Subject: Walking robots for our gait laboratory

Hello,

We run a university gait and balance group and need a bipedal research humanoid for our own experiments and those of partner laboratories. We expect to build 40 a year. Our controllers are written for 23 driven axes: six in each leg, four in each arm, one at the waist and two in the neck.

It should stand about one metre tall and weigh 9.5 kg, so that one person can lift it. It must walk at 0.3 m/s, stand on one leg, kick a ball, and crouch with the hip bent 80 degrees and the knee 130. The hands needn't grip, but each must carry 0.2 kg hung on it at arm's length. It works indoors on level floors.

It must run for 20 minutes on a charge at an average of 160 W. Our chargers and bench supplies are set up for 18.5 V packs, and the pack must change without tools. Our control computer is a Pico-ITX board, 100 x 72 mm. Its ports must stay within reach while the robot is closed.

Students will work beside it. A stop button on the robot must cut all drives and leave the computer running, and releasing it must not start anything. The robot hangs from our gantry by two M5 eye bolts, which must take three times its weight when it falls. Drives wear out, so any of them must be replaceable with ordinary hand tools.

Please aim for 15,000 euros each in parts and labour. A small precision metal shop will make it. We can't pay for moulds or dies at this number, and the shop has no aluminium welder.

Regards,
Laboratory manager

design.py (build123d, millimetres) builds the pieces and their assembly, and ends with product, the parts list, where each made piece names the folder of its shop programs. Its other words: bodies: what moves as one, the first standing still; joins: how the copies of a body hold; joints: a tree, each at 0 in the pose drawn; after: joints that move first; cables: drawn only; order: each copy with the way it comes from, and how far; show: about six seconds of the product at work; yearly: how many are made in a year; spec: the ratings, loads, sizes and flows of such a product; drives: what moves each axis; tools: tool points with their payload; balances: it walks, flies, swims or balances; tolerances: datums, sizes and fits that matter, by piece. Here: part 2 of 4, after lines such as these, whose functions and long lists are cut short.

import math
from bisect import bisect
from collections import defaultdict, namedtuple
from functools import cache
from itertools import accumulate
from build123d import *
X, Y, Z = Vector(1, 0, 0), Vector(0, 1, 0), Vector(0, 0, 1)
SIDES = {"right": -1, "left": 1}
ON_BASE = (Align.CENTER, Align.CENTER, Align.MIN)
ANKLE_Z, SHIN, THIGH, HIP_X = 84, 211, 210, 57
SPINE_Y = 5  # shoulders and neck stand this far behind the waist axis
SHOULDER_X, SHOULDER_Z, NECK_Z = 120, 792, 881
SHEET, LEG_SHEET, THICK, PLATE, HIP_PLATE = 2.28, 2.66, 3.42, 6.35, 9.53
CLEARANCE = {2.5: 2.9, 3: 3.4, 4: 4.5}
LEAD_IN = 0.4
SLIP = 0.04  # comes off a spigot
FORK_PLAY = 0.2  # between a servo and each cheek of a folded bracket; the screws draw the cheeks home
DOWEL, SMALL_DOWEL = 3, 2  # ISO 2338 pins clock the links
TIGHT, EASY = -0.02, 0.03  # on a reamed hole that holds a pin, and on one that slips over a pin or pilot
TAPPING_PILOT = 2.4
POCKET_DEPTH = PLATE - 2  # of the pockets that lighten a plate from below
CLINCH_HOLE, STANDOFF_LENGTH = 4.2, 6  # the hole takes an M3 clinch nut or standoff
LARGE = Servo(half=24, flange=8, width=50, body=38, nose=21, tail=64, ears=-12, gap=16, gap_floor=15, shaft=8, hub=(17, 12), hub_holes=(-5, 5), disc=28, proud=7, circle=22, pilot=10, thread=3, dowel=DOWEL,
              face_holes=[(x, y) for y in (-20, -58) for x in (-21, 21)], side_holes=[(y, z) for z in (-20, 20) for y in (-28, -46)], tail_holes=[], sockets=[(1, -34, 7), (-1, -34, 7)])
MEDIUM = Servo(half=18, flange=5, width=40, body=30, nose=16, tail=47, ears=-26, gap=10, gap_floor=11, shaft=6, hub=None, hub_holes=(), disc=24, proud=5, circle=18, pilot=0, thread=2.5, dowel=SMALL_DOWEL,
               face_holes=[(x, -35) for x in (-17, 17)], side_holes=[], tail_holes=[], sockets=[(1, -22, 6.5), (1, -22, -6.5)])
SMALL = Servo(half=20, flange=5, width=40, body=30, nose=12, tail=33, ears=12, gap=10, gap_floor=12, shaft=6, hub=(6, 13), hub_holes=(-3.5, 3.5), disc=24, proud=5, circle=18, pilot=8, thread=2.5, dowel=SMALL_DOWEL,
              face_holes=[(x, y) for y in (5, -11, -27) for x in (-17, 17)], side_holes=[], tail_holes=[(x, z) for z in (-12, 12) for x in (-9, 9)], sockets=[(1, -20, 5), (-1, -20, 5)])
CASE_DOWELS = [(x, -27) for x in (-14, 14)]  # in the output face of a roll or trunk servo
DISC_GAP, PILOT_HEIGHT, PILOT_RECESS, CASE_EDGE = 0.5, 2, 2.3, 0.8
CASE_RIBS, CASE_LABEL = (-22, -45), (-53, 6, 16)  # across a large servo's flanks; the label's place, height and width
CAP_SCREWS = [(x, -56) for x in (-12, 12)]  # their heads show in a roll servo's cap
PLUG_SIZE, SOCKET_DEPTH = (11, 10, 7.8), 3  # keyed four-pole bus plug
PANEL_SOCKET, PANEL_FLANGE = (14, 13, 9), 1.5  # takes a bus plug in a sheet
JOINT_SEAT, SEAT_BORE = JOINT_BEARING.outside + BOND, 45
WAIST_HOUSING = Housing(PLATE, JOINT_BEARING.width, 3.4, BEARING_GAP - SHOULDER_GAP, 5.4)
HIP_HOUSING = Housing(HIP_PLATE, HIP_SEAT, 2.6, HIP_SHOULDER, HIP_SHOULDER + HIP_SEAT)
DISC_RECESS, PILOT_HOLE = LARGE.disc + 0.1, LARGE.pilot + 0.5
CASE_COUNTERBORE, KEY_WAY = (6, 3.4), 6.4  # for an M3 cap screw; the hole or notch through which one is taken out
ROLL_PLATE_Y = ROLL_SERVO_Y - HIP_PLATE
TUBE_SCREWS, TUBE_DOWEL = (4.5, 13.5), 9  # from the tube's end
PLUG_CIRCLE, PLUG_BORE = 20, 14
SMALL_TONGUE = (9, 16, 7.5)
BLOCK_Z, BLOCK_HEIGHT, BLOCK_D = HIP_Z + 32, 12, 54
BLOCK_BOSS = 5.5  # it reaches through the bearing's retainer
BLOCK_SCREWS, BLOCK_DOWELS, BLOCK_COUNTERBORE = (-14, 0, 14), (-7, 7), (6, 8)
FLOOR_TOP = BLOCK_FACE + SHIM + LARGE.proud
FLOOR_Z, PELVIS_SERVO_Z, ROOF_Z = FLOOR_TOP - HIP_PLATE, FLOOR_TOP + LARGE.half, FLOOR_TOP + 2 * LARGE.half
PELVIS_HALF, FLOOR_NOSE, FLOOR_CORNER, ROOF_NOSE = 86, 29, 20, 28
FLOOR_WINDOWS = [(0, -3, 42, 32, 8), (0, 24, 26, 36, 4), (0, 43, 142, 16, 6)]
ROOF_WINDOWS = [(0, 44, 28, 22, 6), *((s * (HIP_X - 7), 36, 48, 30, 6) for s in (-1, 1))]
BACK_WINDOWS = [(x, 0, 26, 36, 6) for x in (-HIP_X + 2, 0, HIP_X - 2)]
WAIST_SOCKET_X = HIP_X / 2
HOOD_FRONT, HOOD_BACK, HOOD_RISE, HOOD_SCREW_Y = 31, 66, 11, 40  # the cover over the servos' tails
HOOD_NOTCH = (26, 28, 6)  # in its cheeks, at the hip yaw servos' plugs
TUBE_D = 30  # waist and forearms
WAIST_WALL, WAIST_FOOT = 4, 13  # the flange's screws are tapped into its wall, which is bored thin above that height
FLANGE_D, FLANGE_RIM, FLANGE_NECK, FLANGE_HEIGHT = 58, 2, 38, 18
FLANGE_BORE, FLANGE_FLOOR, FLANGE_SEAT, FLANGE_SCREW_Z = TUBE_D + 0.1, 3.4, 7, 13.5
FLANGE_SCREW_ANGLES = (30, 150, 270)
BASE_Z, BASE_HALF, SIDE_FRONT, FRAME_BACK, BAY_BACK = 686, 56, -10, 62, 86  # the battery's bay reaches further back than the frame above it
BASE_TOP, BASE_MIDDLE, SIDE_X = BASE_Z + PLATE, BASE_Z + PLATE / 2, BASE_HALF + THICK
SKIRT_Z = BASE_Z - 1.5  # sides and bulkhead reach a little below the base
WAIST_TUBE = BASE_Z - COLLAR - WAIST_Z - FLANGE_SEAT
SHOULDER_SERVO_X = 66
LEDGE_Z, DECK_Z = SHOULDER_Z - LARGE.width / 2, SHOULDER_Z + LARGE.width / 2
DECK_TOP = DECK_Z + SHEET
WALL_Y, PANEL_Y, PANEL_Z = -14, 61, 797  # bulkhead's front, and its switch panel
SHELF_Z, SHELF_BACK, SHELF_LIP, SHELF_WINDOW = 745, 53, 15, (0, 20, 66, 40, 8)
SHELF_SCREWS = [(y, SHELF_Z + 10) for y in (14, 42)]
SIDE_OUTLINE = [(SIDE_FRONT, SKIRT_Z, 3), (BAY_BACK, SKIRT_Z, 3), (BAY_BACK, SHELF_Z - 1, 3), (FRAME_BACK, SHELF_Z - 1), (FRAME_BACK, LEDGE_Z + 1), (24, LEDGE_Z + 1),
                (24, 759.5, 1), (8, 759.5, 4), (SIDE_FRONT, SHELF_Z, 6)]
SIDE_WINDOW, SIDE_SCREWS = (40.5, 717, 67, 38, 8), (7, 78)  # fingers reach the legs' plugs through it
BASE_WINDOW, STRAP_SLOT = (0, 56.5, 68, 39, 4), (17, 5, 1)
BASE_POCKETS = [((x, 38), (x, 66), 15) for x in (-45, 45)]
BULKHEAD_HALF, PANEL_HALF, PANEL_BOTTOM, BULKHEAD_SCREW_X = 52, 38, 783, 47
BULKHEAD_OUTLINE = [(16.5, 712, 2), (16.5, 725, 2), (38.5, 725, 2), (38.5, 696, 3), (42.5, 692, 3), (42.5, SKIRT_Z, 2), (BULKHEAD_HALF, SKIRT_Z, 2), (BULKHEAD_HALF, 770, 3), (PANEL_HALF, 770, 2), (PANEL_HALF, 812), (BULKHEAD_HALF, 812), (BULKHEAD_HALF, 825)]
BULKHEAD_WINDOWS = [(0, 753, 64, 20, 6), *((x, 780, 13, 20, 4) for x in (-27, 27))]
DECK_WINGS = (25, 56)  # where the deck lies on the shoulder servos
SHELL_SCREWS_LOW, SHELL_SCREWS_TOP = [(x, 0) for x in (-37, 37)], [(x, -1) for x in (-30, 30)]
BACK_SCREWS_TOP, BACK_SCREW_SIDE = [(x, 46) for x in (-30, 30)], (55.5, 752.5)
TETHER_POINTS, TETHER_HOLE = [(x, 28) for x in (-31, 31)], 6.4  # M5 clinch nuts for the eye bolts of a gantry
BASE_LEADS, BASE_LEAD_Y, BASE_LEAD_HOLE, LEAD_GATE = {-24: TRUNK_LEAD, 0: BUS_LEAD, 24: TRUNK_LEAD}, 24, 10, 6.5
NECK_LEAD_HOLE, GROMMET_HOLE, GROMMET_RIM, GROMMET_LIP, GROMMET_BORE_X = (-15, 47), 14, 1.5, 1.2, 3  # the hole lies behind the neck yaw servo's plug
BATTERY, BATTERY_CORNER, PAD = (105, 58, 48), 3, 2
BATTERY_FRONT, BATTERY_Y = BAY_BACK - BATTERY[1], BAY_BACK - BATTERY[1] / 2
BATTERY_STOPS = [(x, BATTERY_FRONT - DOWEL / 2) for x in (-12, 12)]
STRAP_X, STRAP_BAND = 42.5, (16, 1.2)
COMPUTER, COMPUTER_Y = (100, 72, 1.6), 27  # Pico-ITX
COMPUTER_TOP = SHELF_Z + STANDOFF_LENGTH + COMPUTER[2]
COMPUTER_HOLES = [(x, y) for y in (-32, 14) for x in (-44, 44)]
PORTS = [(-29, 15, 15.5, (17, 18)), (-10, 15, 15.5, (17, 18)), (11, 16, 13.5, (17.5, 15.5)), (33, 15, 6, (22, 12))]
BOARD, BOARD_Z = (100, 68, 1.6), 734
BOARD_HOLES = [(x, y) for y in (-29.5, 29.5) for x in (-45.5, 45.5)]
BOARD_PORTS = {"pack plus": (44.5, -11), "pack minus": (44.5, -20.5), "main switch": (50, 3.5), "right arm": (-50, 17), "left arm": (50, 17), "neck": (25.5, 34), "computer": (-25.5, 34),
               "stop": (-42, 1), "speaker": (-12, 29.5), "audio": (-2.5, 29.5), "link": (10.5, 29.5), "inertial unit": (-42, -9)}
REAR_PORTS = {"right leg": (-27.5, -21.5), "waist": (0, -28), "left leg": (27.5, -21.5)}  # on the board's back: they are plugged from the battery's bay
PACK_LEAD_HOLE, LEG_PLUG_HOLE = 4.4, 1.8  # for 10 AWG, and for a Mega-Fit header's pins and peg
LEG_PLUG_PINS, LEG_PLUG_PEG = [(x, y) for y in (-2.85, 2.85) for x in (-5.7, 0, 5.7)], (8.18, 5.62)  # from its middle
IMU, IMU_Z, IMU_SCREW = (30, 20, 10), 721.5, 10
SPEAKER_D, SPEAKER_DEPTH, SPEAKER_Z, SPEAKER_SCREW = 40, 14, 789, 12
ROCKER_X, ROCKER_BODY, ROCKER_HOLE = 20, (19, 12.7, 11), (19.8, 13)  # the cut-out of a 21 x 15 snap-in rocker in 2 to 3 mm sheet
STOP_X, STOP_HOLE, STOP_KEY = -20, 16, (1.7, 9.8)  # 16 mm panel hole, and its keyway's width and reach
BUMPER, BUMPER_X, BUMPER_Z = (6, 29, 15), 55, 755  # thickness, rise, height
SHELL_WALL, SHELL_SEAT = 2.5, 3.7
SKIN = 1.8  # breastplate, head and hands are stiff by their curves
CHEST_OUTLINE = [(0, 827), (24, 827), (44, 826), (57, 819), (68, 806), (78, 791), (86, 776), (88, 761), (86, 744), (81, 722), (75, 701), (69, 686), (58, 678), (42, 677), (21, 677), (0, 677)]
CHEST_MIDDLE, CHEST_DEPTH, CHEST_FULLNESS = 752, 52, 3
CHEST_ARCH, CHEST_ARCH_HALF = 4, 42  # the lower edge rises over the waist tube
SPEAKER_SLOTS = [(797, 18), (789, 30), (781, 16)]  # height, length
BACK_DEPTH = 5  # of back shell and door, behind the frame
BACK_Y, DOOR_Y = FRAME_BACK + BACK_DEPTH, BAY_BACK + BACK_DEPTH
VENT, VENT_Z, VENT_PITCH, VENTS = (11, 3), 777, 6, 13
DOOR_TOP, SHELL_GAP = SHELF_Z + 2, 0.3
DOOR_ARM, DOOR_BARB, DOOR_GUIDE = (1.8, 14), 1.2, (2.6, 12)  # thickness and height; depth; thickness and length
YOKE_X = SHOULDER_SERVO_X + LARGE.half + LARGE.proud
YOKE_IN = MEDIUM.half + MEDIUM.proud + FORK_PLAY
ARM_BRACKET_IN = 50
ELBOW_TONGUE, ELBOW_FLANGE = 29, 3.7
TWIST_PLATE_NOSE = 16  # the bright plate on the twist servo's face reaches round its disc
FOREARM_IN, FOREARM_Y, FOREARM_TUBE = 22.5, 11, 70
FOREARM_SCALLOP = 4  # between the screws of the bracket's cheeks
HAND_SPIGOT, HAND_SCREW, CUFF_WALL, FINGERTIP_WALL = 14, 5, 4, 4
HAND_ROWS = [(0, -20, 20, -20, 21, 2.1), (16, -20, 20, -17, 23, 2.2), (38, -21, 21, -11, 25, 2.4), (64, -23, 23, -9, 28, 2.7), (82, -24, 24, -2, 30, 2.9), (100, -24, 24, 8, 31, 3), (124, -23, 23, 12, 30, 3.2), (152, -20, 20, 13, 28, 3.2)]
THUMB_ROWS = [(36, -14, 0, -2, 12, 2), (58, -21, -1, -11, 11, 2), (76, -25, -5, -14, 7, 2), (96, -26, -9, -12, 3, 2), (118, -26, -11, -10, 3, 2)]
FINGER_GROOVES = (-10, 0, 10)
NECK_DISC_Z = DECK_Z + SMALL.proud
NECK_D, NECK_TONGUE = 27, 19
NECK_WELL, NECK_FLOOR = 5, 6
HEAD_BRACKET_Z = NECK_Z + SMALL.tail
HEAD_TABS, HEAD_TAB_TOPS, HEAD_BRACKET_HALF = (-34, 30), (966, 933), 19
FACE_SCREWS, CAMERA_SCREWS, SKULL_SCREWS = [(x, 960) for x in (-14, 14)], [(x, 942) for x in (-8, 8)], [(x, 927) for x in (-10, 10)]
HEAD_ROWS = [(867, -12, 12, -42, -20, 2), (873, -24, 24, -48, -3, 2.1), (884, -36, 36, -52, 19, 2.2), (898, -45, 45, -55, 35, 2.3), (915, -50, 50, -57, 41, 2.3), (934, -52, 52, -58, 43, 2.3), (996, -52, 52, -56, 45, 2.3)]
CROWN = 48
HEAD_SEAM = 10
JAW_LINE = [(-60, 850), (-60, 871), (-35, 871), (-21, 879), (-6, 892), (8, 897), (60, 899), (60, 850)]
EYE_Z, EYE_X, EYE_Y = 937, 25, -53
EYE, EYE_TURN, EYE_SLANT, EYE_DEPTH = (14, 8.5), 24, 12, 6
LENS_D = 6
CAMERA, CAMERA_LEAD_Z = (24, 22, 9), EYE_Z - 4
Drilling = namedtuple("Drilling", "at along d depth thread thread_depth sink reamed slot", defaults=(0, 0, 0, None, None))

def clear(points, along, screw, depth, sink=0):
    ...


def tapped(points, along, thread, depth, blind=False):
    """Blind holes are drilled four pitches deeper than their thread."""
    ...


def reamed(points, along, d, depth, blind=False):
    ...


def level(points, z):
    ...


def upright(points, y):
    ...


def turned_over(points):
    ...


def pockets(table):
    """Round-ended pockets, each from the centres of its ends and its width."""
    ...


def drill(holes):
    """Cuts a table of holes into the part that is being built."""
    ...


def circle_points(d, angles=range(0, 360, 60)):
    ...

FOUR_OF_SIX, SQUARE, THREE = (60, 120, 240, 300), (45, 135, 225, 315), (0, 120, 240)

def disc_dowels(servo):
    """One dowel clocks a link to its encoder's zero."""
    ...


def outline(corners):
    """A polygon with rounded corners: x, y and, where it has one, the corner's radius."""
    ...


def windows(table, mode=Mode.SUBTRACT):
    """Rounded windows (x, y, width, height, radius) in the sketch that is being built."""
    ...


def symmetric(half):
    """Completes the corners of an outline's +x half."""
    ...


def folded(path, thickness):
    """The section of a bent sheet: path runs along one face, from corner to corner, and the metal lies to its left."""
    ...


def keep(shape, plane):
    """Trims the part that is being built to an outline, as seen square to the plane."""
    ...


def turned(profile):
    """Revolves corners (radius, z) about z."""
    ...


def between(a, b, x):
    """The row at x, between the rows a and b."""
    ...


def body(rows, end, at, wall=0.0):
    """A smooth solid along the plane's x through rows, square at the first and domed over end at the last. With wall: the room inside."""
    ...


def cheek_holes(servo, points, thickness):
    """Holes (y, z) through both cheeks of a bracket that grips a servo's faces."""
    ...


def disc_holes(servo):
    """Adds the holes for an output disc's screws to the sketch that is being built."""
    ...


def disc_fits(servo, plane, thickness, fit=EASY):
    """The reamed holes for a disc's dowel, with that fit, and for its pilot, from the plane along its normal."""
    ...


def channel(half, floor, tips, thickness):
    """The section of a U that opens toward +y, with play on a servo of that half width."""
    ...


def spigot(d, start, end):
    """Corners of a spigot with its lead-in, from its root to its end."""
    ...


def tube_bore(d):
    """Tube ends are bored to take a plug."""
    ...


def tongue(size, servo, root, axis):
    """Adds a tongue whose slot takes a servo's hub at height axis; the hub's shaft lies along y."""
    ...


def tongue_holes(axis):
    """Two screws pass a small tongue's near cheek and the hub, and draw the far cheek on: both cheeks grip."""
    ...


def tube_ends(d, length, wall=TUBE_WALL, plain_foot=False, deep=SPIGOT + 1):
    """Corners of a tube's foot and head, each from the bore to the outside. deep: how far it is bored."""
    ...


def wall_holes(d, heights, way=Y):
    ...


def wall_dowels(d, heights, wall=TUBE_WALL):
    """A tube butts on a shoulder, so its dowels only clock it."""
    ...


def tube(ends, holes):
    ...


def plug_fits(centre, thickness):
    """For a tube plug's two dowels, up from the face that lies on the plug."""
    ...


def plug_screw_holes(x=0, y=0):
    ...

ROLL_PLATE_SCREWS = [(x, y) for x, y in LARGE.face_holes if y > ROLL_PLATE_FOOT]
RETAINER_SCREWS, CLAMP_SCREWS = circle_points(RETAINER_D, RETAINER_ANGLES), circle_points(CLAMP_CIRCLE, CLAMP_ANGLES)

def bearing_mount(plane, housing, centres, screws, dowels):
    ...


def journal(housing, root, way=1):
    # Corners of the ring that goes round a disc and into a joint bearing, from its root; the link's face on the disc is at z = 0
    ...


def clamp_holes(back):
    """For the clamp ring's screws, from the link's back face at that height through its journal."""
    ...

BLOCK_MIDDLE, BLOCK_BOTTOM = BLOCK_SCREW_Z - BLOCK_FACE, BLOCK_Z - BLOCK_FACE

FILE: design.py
BLOCK_HOLES = (tapped([(x, ROLL_PLATE_Y, BLOCK_MIDDLE) for x in BLOCK_SCREWS], -Y, 4, 11.5, blind=True)
               + reamed([(x, ROLL_PLATE_Y, BLOCK_MIDDLE) for x in BLOCK_DOWELS], -Y, DOWEL + TIGHT, 8, blind=True))
BLOCK_FITS = reamed([(x, -y, BLOCK_BOTTOM) for x, y in disc_dowels(LARGE)], Z, DOWEL + EASY, -BLOCK_BOTTOM)
KEY_WAYS = turned_over(ROLL_PLATE_SCREWS)  # over a pelvis servo's front screws, when its joint stands straight


def block_outline():
    with BuildSketch() as block:
        Circle(BLOCK_D / 2)
        Rectangle(BLOCK_D, ROLL_PLATE_Y, align=(Align.CENTER, Align.MIN))
    return block.sketch


def make_hip_block():
    """The yaw servo comes off with the block left in its bearing: its screws pass the two key ways."""
    with BuildPart() as block:
        extrude(Plane.XY.offset(BLOCK_BOTTOM) * block_outline(), amount=BLOCK_HEIGHT)
        turned([(0, -BLOCK_BOSS), *journal(HIP_HOUSING, -BLOCK_BOSS), (0, 0)])
        Hole(PILOT_HOLE / 2)
        with Locations(*KEY_WAYS):
            Hole(KEY_WAY / 2)
        with Locations(Plane.XY.offset(BLOCK_BOTTOM).rotated((180, 0, 0))):
            with Locations(*circle_points(LARGE.circle)):
                CounterBoreHole(CLEARANCE[3] / 2, BLOCK_COUNTERBORE[0] / 2, BLOCK_COUNTERBORE[1], -BLOCK_BOTTOM)
        drill(BLOCK_HOLES + BLOCK_FITS + clamp_holes(BLOCK_BOTTOM))
    return block.part


# ================================================================ pelvis and waist
def yaw_screws(x, both_ends):
    """All four screws of a pelvis servo's face, or the two at its tail."""
    return [(x + u, -v) for u, v in LARGE.face_holes if both_ends or v < -30]


HIP_CENTRES = [(-HIP_X, 0), (HIP_X, 0)]
FLOOR_SCREWS = yaw_screws(-HIP_X, True) + yaw_screws(0, True) + yaw_screws(HIP_X, True)
ROOF_SCREWS = yaw_screws(-HIP_X, False) + yaw_screws(0, True) + yaw_screws(HIP_X, False)
PELVIS_BACK_SCREWS = (-HIP_X, HIP_X)
FLOOR_DOWELS, ROOF_DOWELS = ([(x + u, -v) for x in centres for u, v in CASE_DOWELS] for centres in ((-HIP_X, HIP_X), (0,)))


def pelvis_edge_holes(z):
    """For the back and the cover, at that height in a pelvis plate's edges."""
    sides = [hole for s in (-1, 1) for hole in tapped([(s * PELVIS_HALF, HOOD_SCREW_Y, z)], -s * X, 3, 7, blind=True)]
    return tapped([(x, LARGE.tail, z) for x in PELVIS_BACK_SCREWS], -Y, 3, 7.5, blind=True) + sides


FLOOR_HOLES = pelvis_edge_holes(HIP_PLATE - PLATE / 2) + tapped([(x + u, -v, 0) for x, _ in HIP_CENTRES for u, v in RETAINER_SCREWS], Z, 2.5, 6, blind=True)
ROOF_HOLES = pelvis_edge_holes(PLATE / 2)


def make_pelvis_floor():
    with BuildPart() as plate:
        with BuildSketch():
            add(outline(symmetric([(PELVIS_HALF, -FLOOR_NOSE, FLOOR_CORNER), (PELVIS_HALF, LARGE.tail, 3)])))
            with Locations(*HIP_CENTRES):
                Circle(SEAT_BORE / 2, mode=Mode.SUBTRACT)
            windows(FLOOR_WINDOWS)
        extrude(amount=HIP_PLATE)
        bearing_mount(Plane.XY.rotated((180, 0, 0)), HIP_HOUSING, HIP_CENTRES, turned_over(FLOOR_SCREWS), turned_over(FLOOR_DOWELS))
        drill(FLOOR_HOLES)
    return plate.part


def make_pelvis_roof():
    with BuildPart() as plate:
        with BuildSketch():
            add(outline(symmetric([(ROOF_NOSE, -ROOF_NOSE, ROOF_NOSE - 2), (ROOF_NOSE, 12, 8), (PELVIS_HALF, 12, 6), (PELVIS_HALF, LARGE.tail, 3)])))
            Circle(SEAT_BORE / 2, mode=Mode.SUBTRACT)
            windows(ROOF_WINDOWS)
        extrude(amount=PLATE)
        bearing_mount(Plane.XY.offset(PLATE), WAIST_HOUSING, [(0, 0)], ROOF_SCREWS, ROOF_DOWELS)
        drill(ROOF_HOLES)
    return plate.part


PELVIS_BACK_HOLES = [(x, s * (LARGE.half + PLATE / 2)) for s in (-1, 1) for x in PELVIS_BACK_SCREWS]


def make_pelvis_back():
    """Ties the two pelvis plates together. The waist's lead is plugged into a socket in it, and the legs' leads pass its notches."""
    high = LARGE.half + PLATE + 1
    with BuildPart() as back:
        with BuildSketch():
            add(outline(symmetric([(PELVIS_HALF - 3, -high, 3), (PELVIS_HALF - 3, -15, 2), (PELVIS_HALF - 11, -15, 2), (PELVIS_HALF - 11, 15, 2), (PELVIS_HALF - 3, 15, 2), (PELVIS_HALF - 3, high, 3)])))
            windows(BACK_WINDOWS)
            with Locations((-WAIST_SOCKET_X, 0)):
                Rectangle(PANEL_SOCKET[0] + 0.2, PANEL_SOCKET[1] + 0.2, mode=Mode.SUBTRACT)
            with Locations(*PELVIS_BACK_HOLES):
                Circle(CLEARANCE[3] / 2, mode=Mode.SUBTRACT)
        extrude(amount=SHEET)
    return back.part


HOOD_HOLES = [hole for s in (-1, 1) for hole in clear([(s * (PELVIS_HALF + SHELL_WALL), HOOD_SCREW_Y, z) for z in (FLOOR_TOP - PLATE / 2, ROOF_Z + PLATE / 2)], -s * X, 3, SHELL_WALL)]


def make_pelvis_cover():
    """A hood over the rear of the pelvis; its cheeks shield the legs' leads and leave the plugs free. It is built where it stands."""
    half, roof = PELVIS_HALF + SHELL_WALL, ROOF_Z + PLATE + 1.3
    with BuildPart() as cover:
        extrude(Plane.XZ.offset(-HOOD_FRONT) * outline(symmetric([(half, FLOOR_Z), (half, roof + HOOD_RISE, 5)])), dir=Y, amount=HOOD_BACK - HOOD_FRONT)
        fillet(cover.edges().filter_by(Plane.XZ).filter_by_position(Axis.Z, FLOOR_Z + 1, roof + 20), 1.5)
        with Locations((0, 0, roof)):
            Box(2 * PELVIS_HALF, 200, 200, align=(Align.CENTER, Align.CENTER, Align.MAX), mode=Mode.SUBTRACT)
        with Locations((0, (HOOD_FRONT + HOOD_BACK) / 2, roof)):
            Box(2 * PELVIS_HALF - 2, HOOD_BACK - HOOD_FRONT - 2 * SHELL_WALL, HOOD_RISE - SHELL_WALL, align=ON_BASE, mode=Mode.SUBTRACT)
        with BuildSketch(Plane.YZ):
            with Locations((HOOD_FRONT, PELVIS_SERVO_Z)):
                RectangleRounded(*HOOD_NOTCH)
        extrude(amount=half, both=True, mode=Mode.SUBTRACT)
        drill(HOOD_HOLES)
    return cover.part


FLANGE_SOCKET = [(LARGE.disc / 2, FLANGE_FLOOR), (LARGE.disc / 2, FLANGE_SEAT), (FLANGE_BORE / 2, FLANGE_SEAT), (FLANGE_BORE / 2, FLANGE_HEIGHT - LEAD_IN), (FLANGE_BORE / 2 + LEAD_IN, FLANGE_HEIGHT)]
FLANGE_CONE = [(FLANGE_NECK / 2 - 1, FLANGE_HEIGHT), (FLANGE_NECK / 2, FLANGE_HEIGHT - 1), (FLANGE_NECK / 2, FLANGE_RIM + 8), (FLANGE_D / 2, FLANGE_RIM)]
FLANGE_JOURNAL, FLANGE_WALL = journal(WAIST_HOUSING, 0, -1), (FLANGE_NECK - TUBE_D) / 2 + 0.5
FLANGE_WAYS = [Vector(p) for p in circle_points(2, FLANGE_SCREW_ANGLES)]
FLANGE_HOLES = clear([(x, y, 0) for x, y in circle_points(LARGE.circle)], Z, 3, FLANGE_FLOOR) + [
    hole for way in FLANGE_WAYS for hole in clear([way * FLANGE_NECK / 2 + Z * FLANGE_SCREW_Z], -way, 3, FLANGE_WALL)]
FLANGE_FITS = (reamed([(x, -y, FLANGE_FLOOR) for x, y in disc_dowels(LARGE)], -Z, DOWEL + EASY, FLANGE_FLOOR)
               + reamed([Y * FLANGE_NECK / 2 + Z * FLANGE_SCREW_Z], -Y, DOWEL + TIGHT, FLANGE_WALL))


def make_waist_flange():
    """Two notches in its rim free the waist servo's front screws: roof, bearing and flange lift off the servo as one."""
    with BuildPart() as flange:
        turned([*FLANGE_JOURNAL, (PILOT_HOLE / 2, 0), (PILOT_HOLE / 2, FLANGE_FLOOR), *FLANGE_SOCKET, *FLANGE_CONE, (FLANGE_D / 2, 0)])
        with BuildSketch():
            for centre in KEY_WAYS:
                SlotCenterPoint(Vector(centre) * 1.1, centre, KEY_WAY)
        extrude(amount=FLANGE_HEIGHT, mode=Mode.SUBTRACT)
        drill(FLANGE_HOLES + FLANGE_FITS)
    return flange.part


WAIST_TUBE_ENDS = tube_ends(TUBE_D, WAIST_TUBE, WAIST_WALL, plain_foot=True, deep=WAIST_TUBE - WAIST_FOOT)
WAIST_TUBE_HOLES = wall_holes(TUBE_D, [WAIST_TUBE - z for z in TUBE_SCREWS]) + [
    hole for way in FLANGE_WAYS for hole in tapped([way * TUBE_D / 2 + Z * (FLANGE_SCREW_Z - FLANGE_SEAT)], -way, 3, WAIST_WALL + 0.5)]
WAIST_TUBE_FITS = wall_dowels(TUBE_D, [WAIST_TUBE - TUBE_DOWEL]) + wall_dowels(TUBE_D, [FLANGE_SCREW_Z - FLANGE_SEAT], WAIST_WALL)


def make_waist_tube():
    return tube(WAIST_TUBE_ENDS, WAIST_TUBE_HOLES + WAIST_TUBE_FITS)


# ================================================================ chest; its pieces are built where they stand
def shoulder_screws(inner):
    """x, y of the holes in the sides of the two shoulder servos, by their inner or outer faces."""
    return [(s * (SHOULDER_SERVO_X + z), SPINE_Y - y) for s in (-1, 1) for y, z in LARGE.side_holes if (z < 0) == inner]


def clinch_holes(points, along, d=CLINCH_HOLE):
    return [Drilling(Vector(p), along, d, SHEET) for p in points]


BASE_FRONT = WALL_Y + SHEET
BULKHEAD_SCREWS = [(s * BULKHEAD_SCREW_X, BASE_MIDDLE) for s in (-1, 1)]
BASE_HOLES = (clear(level(circle_points(PLUG_CIRCLE, SQUARE), BASE_TOP), -Z, 3, PLATE) + tapped(level(SHELL_SCREWS_LOW, BASE_Z), Z, 3, PLATE)
              + tapped(upright(BULKHEAD_SCREWS, BASE_FRONT), Y, 3, 7.5, blind=True)
              + [hole for s in (-1, 1) for hole in tapped([(s * BASE_HALF, y, BASE_MIDDLE) for y in SIDE_SCREWS], -s * X, 3, 7.5, blind=True)])
BASE_FITS, BATTERY_STOP_FITS = plug_fits((0, 0, BASE_TOP), PLATE), reamed(level(BATTERY_STOPS, BASE_TOP), -Z, DOWEL + TIGHT, PLATE)


def make_chest_base():
    # Carries the whole upper body on the waist tube; the battery's straps pass its slots
    with BuildPart() as base:
        with BuildSketch(Plane.XY.offset(BASE_Z)):
            add(outline(symmetric([(BASE_HALF, BASE_FRONT, 2), (BASE_HALF, BAY_BACK, 2)])))
            windows([BASE_WINDOW, *((s * STRAP_X, BATTERY_FRONT - STRAP_SLOT[1] / 2, *STRAP_SLOT) for s in (-1, 1))])
            with Locations(*[(x, BASE_LEAD_Y) for x in BASE_LEADS]):
                Circle(BASE_LEAD_HOLE / 2, mode=Mode.SUBTRACT)
                Rectangle(LEAD_GATE, 20, align=(Align.CENTER, Align.MIN), mode=Mode.SUBTRACT)
        extrude(amount=PLATE)
        extrude(Plane.XY.offset(BASE_Z) * pockets(BASE_POCKETS), amount=POCKET_DEPTH, mode=Mode.SUBTRACT)
        drill(BASE_HOLES + BASE_FITS + BATTERY_STOP_FITS)
    return base.part


def side_holes(s):
    wall = [(s * SIDE_X, y, z) for y, z in [*((y, BASE_MIDDLE) for y in SIDE_SCREWS), *SHELF_SCREWS]]
    ledge = [(x, y, LEDGE_Z) for x, y in shoulder_screws(False) if s * x > 0]
    return clear(wall, -s * X, 3, THICK) + clear(ledge, -Z, 3, THICK) + tapped([(s * SIDE_X, *BACK_SCREW_SIDE)], -s * X, 3, THICK)


def make_left_chest_side():
    # A shoulder servo lies on its ledge; the battery's plug passes its window
    edge = SHOULDER_SERVO_X + LARGE.half + 1
    with BuildSketch() as wall:
        add(outline(SIDE_OUTLINE))
        windows([SIDE_WINDOW])
    with BuildPart() as side:
        extrude(Plane.XZ * folded([(SIDE_X, SKIRT_Z - 1), (SIDE_X, LEDGE_Z - THICK), (edge, LEDGE_Z - THICK)], THICK), amount=100, both=True)
        keep(wall.sketch, Plane.YZ)
        drill(side_holes(1))
    return side.part


def make_right_chest_side():
    with BuildPart() as side:
        mirror(make_left_chest_side(), Plane.YZ)
    return side.part


NECK_SERVO_SCREWS = [(x, SPINE_Y - y) for x, y in SMALL.face_holes if y != -11]
BOARD_POSTS = [(x, BOARD_Z + y) for x, y in BOARD_HOLES]
IMU_SCREWS, SPEAKER_SCREWS = [(s * IMU_SCREW, IMU_Z) for s in (-1, 1)], [(s * SPEAKER_SCREW, SPEAKER_Z) for s in (-1, 1)]
BULKHEAD_HOLES = (clear(upright(BULKHEAD_SCREWS, WALL_Y), Y, 3, SHEET) + clinch_holes(level(SHELL_SCREWS_TOP + BACK_SCREWS_TOP, DECK_TOP), -Z)
                  + clear(level(shoulder_screws(True), DECK_TOP), -Z, 3, SHEET) + clear(level(NECK_SERVO_SCREWS, DECK_TOP), -Z, 2.5, SHEET)
                  + clinch_holes(level(TETHER_POINTS, DECK_TOP), -Z, TETHER_HOLE) + clinch_holes(upright(BOARD_POSTS, WALL_Y), Y)
                  + [Drilling(Vector(0, SPINE_Y, DECK_TOP), -Z, SMALL.disc + 1, SHEET)])


def make_bulkhead():
    # Front wall, deck and switch panel in one
    with BuildPart() as part:
        extrude(Plane.YZ * folded([(BASE_FRONT, SKIRT_Z - 1), (BASE_FRONT, DECK_Z), (PANEL_Y, DECK_Z), (PANEL_Y, PANEL_BOTTOM)], SHEET), amount=60, both=True)
        keep(outline(symmetric(BULKHEAD_OUTLINE)), Plane.XZ)
        with Locations(*[(s * (PANEL_HALF + 10), y, DECK_Z) for s in (-1, 1) for y in (DECK_WINGS[0] - 35, DECK_WINGS[1] + 35)]):
            Box(20, 70, 20, mode=Mode.SUBTRACT)
        with BuildSketch(Plane.XY.offset(DECK_Z)):
            with Locations(NECK_LEAD_HOLE):
                Circle(GROMMET_HOLE / 2)
        extrude(amount=SHEET, mode=Mode.SUBTRACT)
        with BuildSketch(Plane.XZ.offset(-WALL_Y)):
            with Locations(*IMU_SCREWS, *SPEAKER_SCREWS):
                Circle(CLEARANCE[3] / 2)
            windows(BULKHEAD_WINDOWS, Mode.ADD)
        extrude(amount=-SHEET, mode=Mode.SUBTRACT)
        with BuildSketch(Plane.XZ.offset(-PANEL_Y)):
            with Locations((ROCKER_X, PANEL_Z)):
                Rectangle(*ROCKER_HOLE)
            with Locations((STOP_X, PANEL_Z)):
                Circle(STOP_HOLE / 2 + 0.1)
                Rectangle(*STOP_KEY, align=(Align.CENTER, Align.MIN))
        extrude(amount=-SHEET, mode=Mode.SUBTRACT)
        drill(BULKHEAD_HOLES)
    return part.part


COMPUTER_POSTS = [(x, COMPUTER_Y + y) for x, y in COMPUTER_HOLES]
SHELF_HOLES = [hole for s in (-1, 1) for hole in clinch_holes([(s * BASE_HALF, y, z) for y, z in SHELF_SCREWS], -s * X)] + clinch_holes(level(COMPUTER_POSTS, SHELF_Z), Z)


def make_shelf():
    # Carries the computer and braces the chest's sides
    top = SHELF_Z + SHELF_LIP
    with BuildPart() as shelf:
        extrude(Plane.XZ * folded([(-BASE_HALF, top + 1), (-BASE_HALF, SHELF_Z), (BASE_HALF, SHELF_Z), (BASE_HALF, top + 1)], SHEET), amount=80, both=True)
        keep(outline([(SIDE_FRONT, SHELF_Z - 1), (SHELF_BACK, SHELF_Z - 1), (SHELF_BACK, top, 3), (8, top, 3), (2, SHELF_Z + 7), (SIDE_FRONT, SHELF_Z + 7, 2)]), Plane.YZ)
        with BuildSketch(Plane.XY.offset(SHELF_Z)):
            windows([SHELF_WINDOW], Mode.ADD)
        extrude(amount=SHEET, mode=Mode.SUBTRACT)
        drill(SHELF_HOLES)
    return shelf.part

def make_battery_pad():
    with BuildPart() as pad:
        with BuildSketch():
            RectangleRounded(STRAP_BAND[0], BATTERY[1] - 2, 3)  # one under each strap
        extrude(amount=PAD)
    return pad.part


def make_controller_board():
    # Fuses, stop circuit, USB bridge, servo bus controller and amplifier
    with BuildPart() as board:
        with BuildSketch():
            RectangleRounded(*BOARD[:2], 3)
            with Locations(*BOARD_HOLES):
                Circle(1.6, mode=Mode.SUBTRACT)
            with Locations(BOARD_PORTS["pack plus"], BOARD_PORTS["pack minus"]):
                Circle(PACK_LEAD_HOLE / 2, mode=Mode.SUBTRACT)
            for name, s in SIDES.items():
                with Locations(REAR_PORTS[f"{name} leg"]), Locations(*LEG_PLUG_PINS, s * Vector(LEG_PLUG_PEG)):
                    Circle(LEG_PLUG_HOLE / 2, mode=Mode.SUBTRACT)
        extrude(amount=BOARD[2])
    return board.part


@cache
def chest_body(wall):
    """The breastplate as a cushion: its outline shrinks toward the front. With wall: the room inside."""
    wide, high = max(x for x, z in CHEST_OUTLINE), CHEST_OUTLINE[0][1] - CHEST_MIDDLE
    wires = []
    for turn in range(0, 85, 6):
        cos, sin = math.cos(math.radians(turn)), math.sin(math.radians(turn))
        reach = (cos**CHEST_FULLNESS + sin**CHEST_FULLNESS) ** (-1 / CHEST_FULLNESS)
        y = SPINE_Y + 2 - reach * sin * (CHEST_DEPTH + 2 - wall)
        size = reach * cos
        arch = lambda x, z: CHEST_ARCH * size**6 * max(1 - (x / CHEST_ARCH_HALF) ** 2, 0) * (z < CHEST_MIDDLE)
        points = [(x * size * (1 - wall / wide), y, CHEST_MIDDLE + (z - CHEST_MIDDLE) * size * (1 - wall / high) + arch(x, z)) for x, z in symmetric(CHEST_OUTLINE)]
        wires.append(Wire([Edge.make_spline(points, periodic=True, parameters=list(range(len(points) + 1)))]))
    return Solid.make_loft(wires)


def screw_wells(points, face, way, depth):
    """Counterbored holes from outside a shell, toward the frame's face at that height."""
    return [Drilling(Vector(x, y, face), way, CLEARANCE[3], SHELL_SEAT) for x, y in points] + [Drilling(Vector(x, y, face) + way * SHELL_SEAT, way, 6.4, depth) for x, y in points]


def make_chest_shell():
    with BuildPart() as shell:
        add(chest_body(0))
        with BuildPart(mode=Mode.PRIVATE) as room:
            add(chest_body(SKIN))
            with Locations(*level(SHELL_SCREWS_TOP, DECK_TOP), *level(SHELL_SCREWS_LOW, BASE_Z - 12)):
                Cylinder(4.7, 12, align=ON_BASE, mode=Mode.SUBTRACT)
        add(room.part, mode=Mode.SUBTRACT)
        with Locations((0, SPINE_Y, CHEST_MIDDLE)):
            Box(200, 20, 200, align=(Align.CENTER, Align.MIN, Align.CENTER), mode=Mode.SUBTRACT)
        with BuildSketch(Plane.YZ):
            with Locations((SPINE_Y + 10, SHOULDER_Z)):
                SlotCenterToCenter(20, 2 * LARGE.nose + 2)
        opening = extrude(amount=60, mode=Mode.PRIVATE)
        add([Pos(x, 0, 0) * opening for x in (-101, 41)], mode=Mode.SUBTRACT)
        with Locations((0, SPINE_Y, DECK_TOP)):
            Cylinder(NECK_D / 2 + 1, 20, align=ON_BASE, mode=Mode.SUBTRACT)
        with Locations((0, 0, BASE_Z - 5)):
            Cylinder(TUBE_D / 2 + 1, 14, mode=Mode.SUBTRACT)
            with Locations((0, 5, 0)):
                Box(TUBE_D + 2.4, 10, 14, mode=Mode.SUBTRACT)
        with BuildSketch(Plane.XZ.offset(34)):
            for z, length in SPEAKER_SLOTS:
                with Locations((0, z)):
                    SlotOverall(length, 3.2)
        extrude(amount=30, mode=Mode.SUBTRACT)
        drill(screw_wells(SHELL_SCREWS_TOP, DECK_TOP, Z, 8) + screw_wells(SHELL_SCREWS_LOW, BASE_Z, -Z, 8))
    return shell.part


def back_panel(corners, back):
    """Adds a pan of that half outline, its face at back, whose rim lies on the frame's rear edges."""
    pocket = [(x - SHELL_WALL, z + SHELL_WALL * (1 if z == corners[0][1] else -1), max(1, r - SHELL_WALL)) for x, z, r in corners]
    pan = extrude(Plane.XZ.offset(-back) * outline(symmetric(corners)), amount=BACK_DEPTH - SHELL_GAP, mode=Mode.PRIVATE)
    add(pan.fillet(1.5, pan.edges().group_by(Axis.Y)[-1]))
    extrude(Plane.XZ.offset(SHELL_WALL - back) * outline(symmetric(pocket)), amount=BACK_DEPTH, mode=Mode.SUBTRACT)


EAR_OUT = SIDE_X + FORK_PLAY + SHELL_WALL
BACK_EAR_HOLES = [hole for s in (-1, 1) for hole in clear([(s * EAR_OUT, *BACK_SCREW_SIDE)], -s * X, 3, SHELL_WALL)]


def make_back_shell():
    # Roofs the deck and closes the back above the battery's door
    top = CHEST_OUTLINE[0][1]
    with BuildPart() as shell:
        back_panel([(SIDE_X, DOOR_TOP - SHELL_WALL, 2), (SIDE_X, LEDGE_Z - 1, 4), (41, LEDGE_Z - 1, 3), (41, top - 1, 4)], BACK_Y)
        ear_y, ear_z = BACK_SCREW_SIDE
        ear = outline([(SIDE_X - 3, BACK_Y - 0.5), (SIDE_X - 3, BACK_Y - SHELL_WALL), (EAR_OUT - SHELL_WALL, BACK_Y - SHELL_WALL), (EAR_OUT - SHELL_WALL, ear_y - 4.5), (EAR_OUT, ear_y - 4.5), (EAR_OUT, BACK_Y - 0.5, 2)])
        ear = extrude(Plane.XY.offset(ear_z) * ear, amount=5, both=True)
        mirror(ear, Plane.YZ)
        roof = [(53, DECK_TOP + 1), (55.5, DECK_TOP + 1), (45, top, 20), (-45, top, 20), (-55.5, DECK_TOP + 1), (-53, DECK_TOP + 1), (-45, top - SHELL_WALL, 16), (45, top - SHELL_WALL, 16)]
        extrude(Plane.XZ.offset(-SPINE_Y - 0.3) * outline(roof), amount=SPINE_Y + 0.3 - BACK_Y + 2.5)
        with Locations(*level(BACK_SCREWS_TOP, DECK_TOP)):
            Cylinder(4.7, top - DECK_TOP - 1, align=ON_BASE)
        with Locations(*level(TETHER_POINTS, DECK_TOP)):
            Cylinder(6, top - DECK_TOP - 1, align=ON_BASE)
            Cylinder(2.75, 10, align=ON_BASE, mode=Mode.SUBTRACT)
        with BuildSketch(Plane.XY.offset(DECK_TOP)):
            with Locations((0, SPINE_Y)):
                Circle(NECK_D / 2 + 1)
            SlotCenterPoint((Vector(0, SPINE_Y) + Vector(NECK_LEAD_HOLE)) / 2, NECK_LEAD_HOLE, GROMMET_HOLE + 2 * GROMMET_RIM)
        extrude(amount=10, mode=Mode.SUBTRACT)
        with BuildSketch(Plane.XZ.offset(-BACK_Y)):
            with Locations((ROCKER_X, PANEL_Z)):
                RectangleRounded(23, 17, 1)
            with Locations((STOP_X, PANEL_Z)):
                Circle(13)
            for x, _, height, window in PORTS:
                with Locations((x, COMPUTER_TOP + height / 2)):
                    RectangleRounded(*window, 1)
            with Locations((0, VENT_Z)):
                with GridLocations(VENT_PITCH, 0, VENTS, 1):
                    SlotOverall(*VENT, rotation=90)
        extrude(amount=SHELL_WALL, mode=Mode.SUBTRACT)
        thickness, rise, high = BUMPER
        with BuildSketch(Plane.YZ):  # the robot lies on these and on its hips; they stand well below the stop button, out of a palm's way
            with Locations((BACK_Y, BUMPER_Z)):
                add(outline([(-1, -high / 2), (rise, 2 - high / 2, 4), (rise, high / 2 - 2, 4), (-1, high / 2)]))
        bumper = extrude(amount=thickness / 2, both=True, mode=Mode.PRIVATE)
        add([Pos(s * BUMPER_X, 0, 0) * bumper for s in (-1, 1)])
        drill(screw_wells(BACK_SCREWS_TOP, DECK_TOP, Z, 8) + BACK_EAR_HOLES)
    return shell.part


def make_battery_door():
    # Two arms snap into the windows of the chest's sides, and a pull of about 15 N takes it off; it roofs the bay, and its guides stand on the base and centre the pack
    inside, edge = SIDE_X + FORK_PLAY, SIDE_WINDOW[0] + SIDE_WINDOW[2] / 2
    barb, outside, back = SIDE_X - DOOR_BARB, inside + DOOR_ARM[0], DOOR_Y - SHELL_WALL
    arm = [(SIDE_X - 3, DOOR_Y - 0.5), (SIDE_X - 3, back), (inside, back), (inside, edge + 0.1), (barb, edge - DOOR_BARB - 0.1), (barb, edge - 2.5), (inside + 1, edge - 7),
           (outside + 1, edge - 7), (outside, edge - 3), (outside, DOOR_Y - 0.5, 1.5)]
    with BuildPart() as door:
        back_panel([(SIDE_X, BASE_Z - SHELL_SEAT, 8), (SIDE_X, DOOR_TOP, 2)], DOOR_Y)
        with Locations((0, BACK_Y + SHELL_GAP, DOOR_TOP)):
            Box(2 * SIDE_X - 4, back - BACK_Y - 1, SHELL_WALL, align=(Align.CENTER, Align.MIN, Align.MAX))
        snap = extrude(Plane.XY.offset(SIDE_WINDOW[1]) * outline(arm), amount=DOOR_ARM[1] / 2, both=True)
        mirror(snap, Plane.YZ)
        foot = BASE_TOP + FORK_PLAY
        nose = [(BASE_HALF - SHELL_GAP, back), (BASE_HALF - SHELL_GAP, back - DOOR_GUIDE[1] + 2), (BASE_HALF - 1, back - DOOR_GUIDE[1]), (BASE_HALF - DOOR_GUIDE[0] + 0.4, back - DOOR_GUIDE[1]),
                (BASE_HALF - SHELL_GAP - DOOR_GUIDE[0], back - DOOR_GUIDE[1] + 2), (BASE_HALF - SHELL_GAP - DOOR_GUIDE[0], back)]
        guide = extrude(Plane.XY.offset(foot) * outline(nose), amount=DOOR_TOP - SHELL_WALL - 1 - foot)
        mirror(guide, Plane.YZ)
    return door.part


# ================================================================ arm
YOKE_REACH = SHOULDER_X - YOKE_X
YOKE_FITS, YOKE_SLOT = disc_fits(LARGE, Plane.YZ, SHEET), SMALL_DOWEL + 0.2


def make_shoulder_yoke():
    """Its back lies on the pitch disc at x = 0, its cheeks on the roll servo's discs.
    The rear disc's dowel slides into an open slot, so that the arm comes off again; the second slot serves the other arm."""
    with BuildSketch() as cheek:
        add(outline([(-1, -18), (7, -18, 6), (YOKE_REACH + 13, -11, 10), (YOKE_REACH + 13, 11, 10), (7, 18, 6), (-1, 18)]))
        with Locations((YOKE_REACH, 0)):
            disc_holes(MEDIUM)
    with BuildSketch() as back:
        Rectangle(100, 100)
        disc_holes(LARGE)
    with BuildPart() as yoke:
        extrude(folded([(50, -YOKE_IN), (SHEET, -YOKE_IN), (SHEET, YOKE_IN), (50, YOKE_IN)], SHEET), amount=30, both=True)
        keep(cheek.sketch, Plane.XZ)
        keep(back.sketch, Plane.YZ)
        with BuildSketch(Plane.XZ.offset(-YOKE_IN)):
            for s in (-1, 1):
                SlotCenterPoint((YOKE_REACH, s * MEDIUM.circle), (YOKE_REACH, s * MEDIUM.circle / 2), YOKE_SLOT)
        extrude(amount=-SHEET, mode=Mode.SUBTRACT)
        drill(YOKE_FITS)
    return yoke.part


TWIST_SCREWS = [(x, -y) for x, y in SMALL.face_holes if y > -20]
ARM_BRACKET_HOLES = ([hole for s in (-1, 1) for hole in clear([(x, s * (MEDIUM.half + FORK_PLAY + SHEET), z) for x, z in MEDIUM.face_holes], -s * Y, 2.5, SHEET)]
                     + clear(level(TWIST_SCREWS, -ARM_BRACKET_IN - SHEET), Z, 2.5, SHEET))


def make_arm_bracket():
    """Joins the roll servo's tail to the twist servo."""
    with BuildPart() as bracket:
        extrude(Plane.YZ * channel(MEDIUM.half, -ARM_BRACKET_IN, 0, SHEET), amount=30, both=True)
        keep(outline(symmetric([(21, -60), (21, -29, 3), (13, -29, 3), (11, -39, 4)])), Plane.XZ)
        drill(ARM_BRACKET_HOLES)
    return bracket.part


TWIST_PLATE_SCREWS = [p for p in SMALL.face_holes if p[1] != -11]


def make_twist_plate():
    """Guards the twist servo's face, on which the arm lands in a fall."""
    with BuildPart() as plate:
        with BuildSketch():
            add(outline(symmetric([(SMALL.width / 2 + 1, -SMALL.tail, 3), (SMALL.width / 2 + 1, TWIST_PLATE_NOSE, 10)])))
            Circle(SMALL.disc / 2 + 0.5, mode=Mode.SUBTRACT)
            with Locations(*TWIST_PLATE_SCREWS):
                Circle(CLEARANCE[2.5] / 2, mode=Mode.SUBTRACT)
        extrude(amount=SHEET)
    return plate.part


def post_profile(d, height):
    """A round foot with a recess for a small disc's pilot."""
    return [(0, PILOT_RECESS), (SMALL.pilot / 2 + 0.03, PILOT_RECESS), (SMALL.pilot / 2 + 0.03, LEAD_IN), (SMALL.pilot / 2 + 0.03 + LEAD_IN, 0), (d / 2 - LEAD_IN, 0), (d / 2, LEAD_IN), (d / 2, height), (0, height)]


POST_SCREWS = circle_points(SMALL.circle, FOUR_OF_SIX)
POST_DOWEL = level(turned_over(disc_dowels(SMALL)), 0)
ELBOW_TONGUE_HOLES = clear(level(POST_SCREWS, 0), Z, 2.5, ELBOW_FLANGE) + reamed(POST_DOWEL, Z, SMALL_DOWEL + EASY, ELBOW_FLANGE) + tongue_holes(ELBOW_TONGUE)


def make_elbow_tongue():
    with BuildPart() as part:
        turned(post_profile(SMALL.disc, ELBOW_FLANGE))
        tongue(SMALL_TONGUE, SMALL, ELBOW_FLANGE, ELBOW_TONGUE)
        drill(ELBOW_TONGUE_HOLES)
    return part.part


FOREARM_BRACKET_HOLES = cheek_holes(SMALL, [(-y, x) for x, y in SMALL.face_holes if x < 0], SHEET)
FOREARM_BRACKET_FITS = plug_fits((0, FOREARM_Y, -FOREARM_IN), SHEET)


def make_forearm_bracket():
    screws = sorted({-y for _, y in SMALL.face_holes})
    with BuildSketch() as cheek:
        add(outline([(-SMALL.nose + 1, -40), (SMALL.tail - 1, -40), (SMALL.tail - 1, -11, 3), (-SMALL.nose + 1, -11, 3)]))
        with Locations(*[((a + b) / 2, -10) for a, b in zip(screws, screws[1:])]):
            Circle(FOREARM_SCALLOP, mode=Mode.SUBTRACT)
    with BuildPart() as bracket:
        extrude(Plane.XZ * channel(SMALL.half, -FOREARM_IN, 0, SHEET), amount=50, both=True)
        keep(cheek.sketch, Plane.YZ)
        with BuildSketch(Plane.XY.offset(-FOREARM_IN)):
            plug_screw_holes(0, FOREARM_Y)
        extrude(amount=-SHEET, mode=Mode.SUBTRACT)
        drill(FOREARM_BRACKET_HOLES + FOREARM_BRACKET_FITS)
    return bracket.part


FOREARM_TUBE_ENDS = tube_ends(TUBE_D, FOREARM_TUBE)
FOREARM_TUBE_HOLES = wall_holes(TUBE_D, [FOREARM_TUBE - z for z in TUBE_SCREWS]) + wall_holes(TUBE_D, [HAND_SCREW], X) + wall_holes(TUBE_D, [HAND_SCREW], -X)
FOREARM_TUBE_FITS = wall_dowels(TUBE_D, [FOREARM_TUBE - TUBE_DOWEL])


def make_forearm_tube():
    return tube(FOREARM_TUBE_ENDS, FOREARM_TUBE_HOLES + FOREARM_TUBE_FITS)


@cache
def make_left_hand():
    """A hollow mitten on a spigot; it hangs along -z, its back toward +x."""
    along = Plane((0, 0, 0), x_dir=-Z, z_dir=X)
    radius = tube_bore(TUBE_D) / 2 - 0.15
    cuff, fingertips = between(*HAND_ROWS[:2], CUFF_WALL), between(*HAND_ROWS[-2:], HAND_ROWS[-1][0] - FINGERTIP_WALL)
    with BuildPart() as hand:
        add(body(HAND_ROWS, 14, along))
        add(body(THUMB_ROWS, 10, along))
        add(body([cuff, *HAND_ROWS[1:-1], fingertips], 14, along, SKIN), mode=Mode.SUBTRACT)
        add(body(THUMB_ROWS, 10, along, SKIN), mode=Mode.SUBTRACT)
        turned([(0, 0), *spigot(2 * radius, 0, HAND_SPIGOT), (0, HAND_SPIGOT)])
        with Locations((0, 0, HAND_SPIGOT)):
            Hole(5.5, HAND_SPIGOT + CUFF_WALL + 2)  # lets the powder out
        with Locations(*[(20, y, -HAND_ROWS[-1][0] + abs(y) / 7) for y in FINGER_GROOVES]):
            Cylinder(1.6, 30, rotation=(0, 90, 0), mode=Mode.SUBTRACT)
        drill([Drilling(Vector(s * radius, 0, HAND_SCREW), -s * X, TAPPING_PILOT, radius) for s in (-1, 1)])
    return hand.part


def make_right_hand():
    with BuildPart() as hand:
        mirror(make_left_hand(), Plane.YZ)
    return hand.part


# ================================================================ neck and head; the head's pieces are built where they stand
NECK_AXIS = NECK_Z - NECK_DISC_Z
NECK_POST = NECK_AXIS - NECK_TONGUE
NECK_POST_HOLES = clear(level(POST_SCREWS, 0), Z, 2.5, NECK_FLOOR) + reamed(POST_DOWEL, Z, SMALL_DOWEL + EASY, 4.5, blind=True) + tongue_holes(NECK_AXIS)


def make_neck_post():
    with BuildPart() as post:
        turned(post_profile(NECK_D, NECK_POST))
        with Locations(*level(POST_SCREWS, NECK_POST)):
            Hole(NECK_WELL / 2, NECK_POST - NECK_FLOOR)
        tongue(SMALL_TONGUE, SMALL, NECK_POST, NECK_AXIS)
        drill(NECK_POST_HOLES)
    return post.part


HEAD_SERVO_SCREWS = [(z, SPINE_Y + x) for x, z in SMALL.tail_holes]
HEAD_BRACKET_HOLES = clinch_holes(upright(SKULL_SCREWS, HEAD_TABS[1]), -Y)


def make_head_bracket():
    # On the pitch servo's tail: the front tab holds camera and face, the rear one the skull
    front, rear = HEAD_TABS
    with BuildPart() as bracket:
        extrude(Plane.YZ * folded([(front, HEAD_TAB_TOPS[0]), (front, HEAD_BRACKET_Z), (rear, HEAD_BRACKET_Z), (rear, HEAD_TAB_TOPS[1])], SHEET), amount=30, both=True)
        keep(outline(symmetric([(HEAD_BRACKET_HALF, HEAD_BRACKET_Z - 1), (HEAD_BRACKET_HALF, HEAD_TAB_TOPS[0], 4)])), Plane.XZ)
        with BuildSketch(Plane.XY.offset(HEAD_BRACKET_Z)):
            with Locations(*HEAD_SERVO_SCREWS):
                Circle(CLEARANCE[2.5] / 2)
        extrude(amount=SHEET, mode=Mode.SUBTRACT)
        with BuildSketch(Plane.XZ.offset(-front)):
            with Locations(*FACE_SCREWS):
                Circle(CLEARANCE[3] / 2)
            with Locations(*CAMERA_SCREWS):
                Circle(CLEARANCE[2.5] / 2)
            with Locations((0, CAMERA_LEAD_Z)):
                SlotOverall(14, 7)  # passes the camera's plug
        extrude(amount=-SHEET, mode=Mode.SUBTRACT)
        drill(HEAD_BRACKET_HOLES)
    return bracket.part


@cache
def head_body(wall):
    return body([(z, *rest) for z, *rest in HEAD_ROWS], CROWN, Plane((0, 0, 0), x_dir=Z, z_dir=Y), wall)


def eye_plane(side):
    """On the floor of an eye's socket, looking out."""
    out = Vector(side * math.sin(math.radians(EYE_TURN)), -math.cos(math.radians(EYE_TURN)), 0)
    across = Z.cross(out) * math.cos(math.radians(EYE_SLANT)) + Z * side * math.sin(math.radians(EYE_SLANT))
    return Plane(Vector(side * EYE_X, EYE_Y, EYE_Z) - out * EYE_DEPTH, x_dir=across, z_dir=out)


def eye_prism(side, grow, start):
    return Solid.extrude(eye_plane(side).offset(start) * Face(Wire([Edge.make_ellipse(EYE[0] + grow, EYE[1] + grow)])), eye_plane(side).z_dir * 20)


@cache
def head_shell():
    """Face and skull before they are parted, open under the jaw."""
    front, rear = HEAD_TABS
    with BuildPart() as room:
        add(head_body(SKIN))
        add([eye_prism(s, 1.5, -1.5) for s in (-1, 1)], mode=Mode.SUBTRACT)
        drill([Drilling(Vector(p), -Y, 8, 30) for p in upright(FACE_SCREWS, front)] + [Drilling(Vector(p), Y, 10, 20) for p in upright(SKULL_SCREWS, rear)])
    with BuildPart() as shell:
        add(head_body(0))
        add(room.part, mode=Mode.SUBTRACT)
        extrude(Plane.YZ * outline([(y, z, 20 * (-40 < y < 40)) for y, z in JAW_LINE]), amount=70, both=True, mode=Mode.SUBTRACT)
        with Locations(Pos(0, SPINE_Y, NECK_Z) * Rot(135, 0, 0)):
            Cylinder(NECK_D / 2 + 1, 70, align=ON_BASE, mode=Mode.SUBTRACT)  # the chin clears the neck when the head looks down
    return shell.part


def make_face():
    with BuildPart() as face:
        add(head_shell())
        split(bisect_by=Plane.XZ.offset(-HEAD_SEAM), keep=Keep.TOP)
        add([eye_prism(s, 0.1, 0) for s in (-1, 1)], mode=Mode.SUBTRACT)
        add([eye_prism(s, -2.5, -3) for s in (-1, 1)], mode=Mode.SUBTRACT)
        drill([Drilling(Vector(0, HEAD_TABS[0], EYE_Z), -Y, LENS_D + 0.4, 30)] + [Drilling(Vector(p), -Y, TAPPING_PILOT, 9) for p in upright(FACE_SCREWS, HEAD_TABS[0])])
    return face.part


def make_skull():
    with BuildPart() as skull:
        add(head_shell())
        split(bisect_by=Plane.XZ.offset(-HEAD_SEAM - 0.2), keep=Keep.BOTTOM)
        drill(clear(upright(SKULL_SCREWS, HEAD_TABS[1]), Y, 3, SHELL_SEAT) + [Drilling(Vector(p), Y, 6.4, 20) for p in upright(SKULL_SCREWS, HEAD_TABS[1] + SHELL_SEAT)])
    return skull.part


@cache
def make_left_eye():
    with BuildPart() as eye:
        add(eye_plane(1).to_local_coords(head_body(0) & eye_prism(1, 0, 0)))
    return eye.part


def make_right_eye():
    with BuildPart() as eye:
        mirror(make_left_eye(), Plane.YZ)
    return eye.part


# ================================================================ bought parts
def case_holes(servo, sides=False):
    faces = [hole for s in (-1, 1) for hole in tapped(level(servo.face_holes, s * servo.half), -s * Z, servo.thread, servo.flange)]
    flanks = [hole for s in (-1, 1) for hole in tapped([(s * servo.width / 2, y, z) for y, z in servo.side_holes if sides], -s * X, servo.thread, 7)]
    return faces + flanks + tapped(upright(servo.tail_holes, -servo.tail), Y, servo.thread, 6)


def make_servo_case(servo, sides=False, capped=False):
    """Gear cover, middle body and electronics cover; the leads lie in the channels between the covers' flanges."""
    wide, nose = servo.width / 2, servo.nose
    if servo.ears > 0:
        cover = outline(symmetric([(wide, -servo.tail, 3), (wide, nose, 6)]))
    else:
        notches = [(wide, -39), (wide - 3, -39), (wide - 3, -35), (wide, -35)] * (servo is LARGE)
        cover = outline(symmetric([(3, 3 - servo.tail), (3, -servo.tail), (wide, -servo.tail, 4), *notches, (wide, servo.ears, 2), (nose, servo.ears + 3), (nose, nose, nose - 1)]))
    middle = outline(symmetric([(servo.body / 2, 1 - servo.tail + 2 * (servo.ears < 0) - (servo.ears > 0), 3), (servo.body / 2, nose - 1, min(nose, servo.body / 2) - 2)]))
    with BuildPart() as case:
        for s in (-1, 1):
            extrude(Plane.XY.offset(s * servo.half) * cover, amount=-s * servo.flange)
        heights = case.edges().group_by(Axis.Z)
        chamfer(heights[0] + heights[-1], CASE_EDGE)  # leads it into its bracket
        extrude(middle, amount=servo.half - servo.flange, both=True)
        with Locations((0, -servo.gap_floor, 0)):
            Box(servo.width, 50, servo.gap, align=(Align.CENTER, Align.MIN, Align.CENTER), mode=Mode.SUBTRACT)
        Hole(servo.shaft / 2 + 0.03)
        if servo is LARGE:
            with Locations(*[(s * servo.body / 2, y, 0) for s in (-1, 1) for y in CASE_RIBS]):
                Box(3, 3, 2 * (servo.half - servo.flange))
            with Locations(*[(s * servo.body / 2, CASE_LABEL[0], 0) for s in (-1, 1)]):
                Box(2, *CASE_LABEL[1:], mode=Mode.SUBTRACT)
        if capped:
            with BuildSketch(Plane.XY.offset(-servo.half)):
                add(outline(symmetric([(16, -49, 3), (17, nose - 3, 15)])))
            extrude(amount=-2.5)
            with Locations((0, -42, -servo.half - 2.5)):
                Box(15, 7, 2, mode=Mode.SUBTRACT)
            with Locations(*level(CAP_SCREWS, -servo.half)):
                Cylinder(2.6, 3, mode=Mode.SUBTRACT)
                Cylinder(2, 1.5, align=ON_BASE)
        if capped or sides:
            drill(reamed(level(CASE_DOWELS, servo.half), -Z, DOWEL, 7))
        for s, y, z in servo.sockets:
            extrude(socket_place(servo, s, y, z) * plug_section(PLUG_SIZE[0] - SLIP), amount=PLUG_SIZE[2], mode=Mode.SUBTRACT)
        drill(case_holes(servo, sides))
    return case.part


def socket_place(servo, side, y, z):
    return Location(Plane((side * (servo.body / 2 - SOCKET_DEPTH), y, z), x_dir=Z, z_dir=side * X))


def output_holes(servo, discs, fit=0):
    face, deep = servo.half + servo.proud, servo.proud - DISC_GAP
    middle = [(0, 0)] * (not servo.pilot)
    if not discs and servo is LARGE:
        return tapped([(x, servo.hub[1] / 2, 0) for x in servo.hub_holes], -Y, 4, servo.hub[1])
    if not discs:
        return clear([(servo.hub[0] / 2, y, 0) for y in servo.hub_holes], -X, 3, servo.hub[0])
    return [hole for s in discs for hole in tapped(level(circle_points(servo.circle) + middle, s * face), -s * Z, servo.thread, deep)
            + reamed(level(disc_dowels(servo), s * face), -s * Z, servo.dowel + fit, deep)]


def make_servo_output(servo, discs, fit=0):
    """The through shaft with a disc at one end or both, or bare with a hub between the lobes. fit: on the discs' dowel holes."""
    neck = [(0, 0), (servo.shaft / 2, 0), (servo.shaft / 2, servo.half + DISC_GAP)]
    face = servo.half + servo.proud
    pilot = [*spigot(servo.pilot - SLIP, face, face + PILOT_HEIGHT), (0, face + PILOT_HEIGHT)] if servo.pilot else [(0, face)]
    with BuildPart() as output:
        Cylinder(servo.shaft / 2, 2 * servo.half)
        for s in discs:
            turned([(r, s * z) for r, z in [*neck, *spigot(servo.disc, servo.half + DISC_GAP, face), *pilot]])
        if not discs:
            Box(*servo.hub, servo.gap - 0.4)
        drill(output_holes(servo, discs, fit))
    return output.part


def plug_section(width):
    """One corner is cut off as a key."""
    x, y = width / 2, PLUG_SIZE[1] / 2
    return outline([(-x, -y), (x, -y), (x, y - 2), (x - 2, y), (-x, y)])


def make_bus_plug():
    with BuildPart() as plug:
        extrude(plug_section(PLUG_SIZE[0]), amount=PLUG_SIZE[2])
    return plug.part


def make_panel_socket():
    # The waist servo's plug lies between two cases; its short lead ends here, where fingers reach it
    with BuildPart() as socket:
        Box(*PANEL_SOCKET, align=(Align.CENTER, Align.CENTER, Align.MAX))
        Box(PANEL_SOCKET[0] + 3, PANEL_SOCKET[1] + 3, PANEL_FLANGE, align=ON_BASE)
        barbs = symmetric([(PANEL_SOCKET[0] / 2, -PANEL_SOCKET[2] + 1), (PANEL_SOCKET[0] / 2 + 0.6, -SHEET)])
        extrude(Plane.XZ * outline(barbs), amount=2, both=True)
        extrude(Plane.XY.offset(PANEL_FLANGE) * plug_section(PLUG_SIZE[0] - SLIP), amount=-SOCKET_DEPTH, mode=Mode.SUBTRACT)
    return socket.part


# Diameter and length.
PINS = {"Dowel 2x6": (SMALL_DOWEL, 6), "Dowel 3x8": (DOWEL, 8), "Dowel 3x12": (DOWEL, 12), "Dowel 3x16": (DOWEL, 16)}
PIN_2X6, PIN_3X8, PIN_3X12, PIN_3X16 = PINS


def make_dowel(name):
    d, length = PINS[name]
    with BuildPart() as pin:
        Cylinder(d / 2, length, align=ON_BASE)
        chamfer(pin.edges().filter_by(GeomType.CIRCLE), d / 10)
    return pin.part


def make_bearing_ring(size, outer):
    with BuildPart() as ring:
        Cylinder((size.outside if outer else size.inner) / 2, size.width, align=ON_BASE)
        Hole(size.inner / 2 + 0.05 if outer else size.bore / 2)
    return ring.part


# Thread: head's diameter and height, key.
HEADS = {"ISO4762": {2.5: (4.5, 2.5, 2), 3: (5.5, 3, 2.5), 4: (7, 4, 3)}, "ISO7380": {3: (5.7, 1.65, 2)}, "ISO10642": {2.5: (5.6, 1.55, 1.5)}, "TAPPING": {2.9: (5.5, 2.4, 2)}}
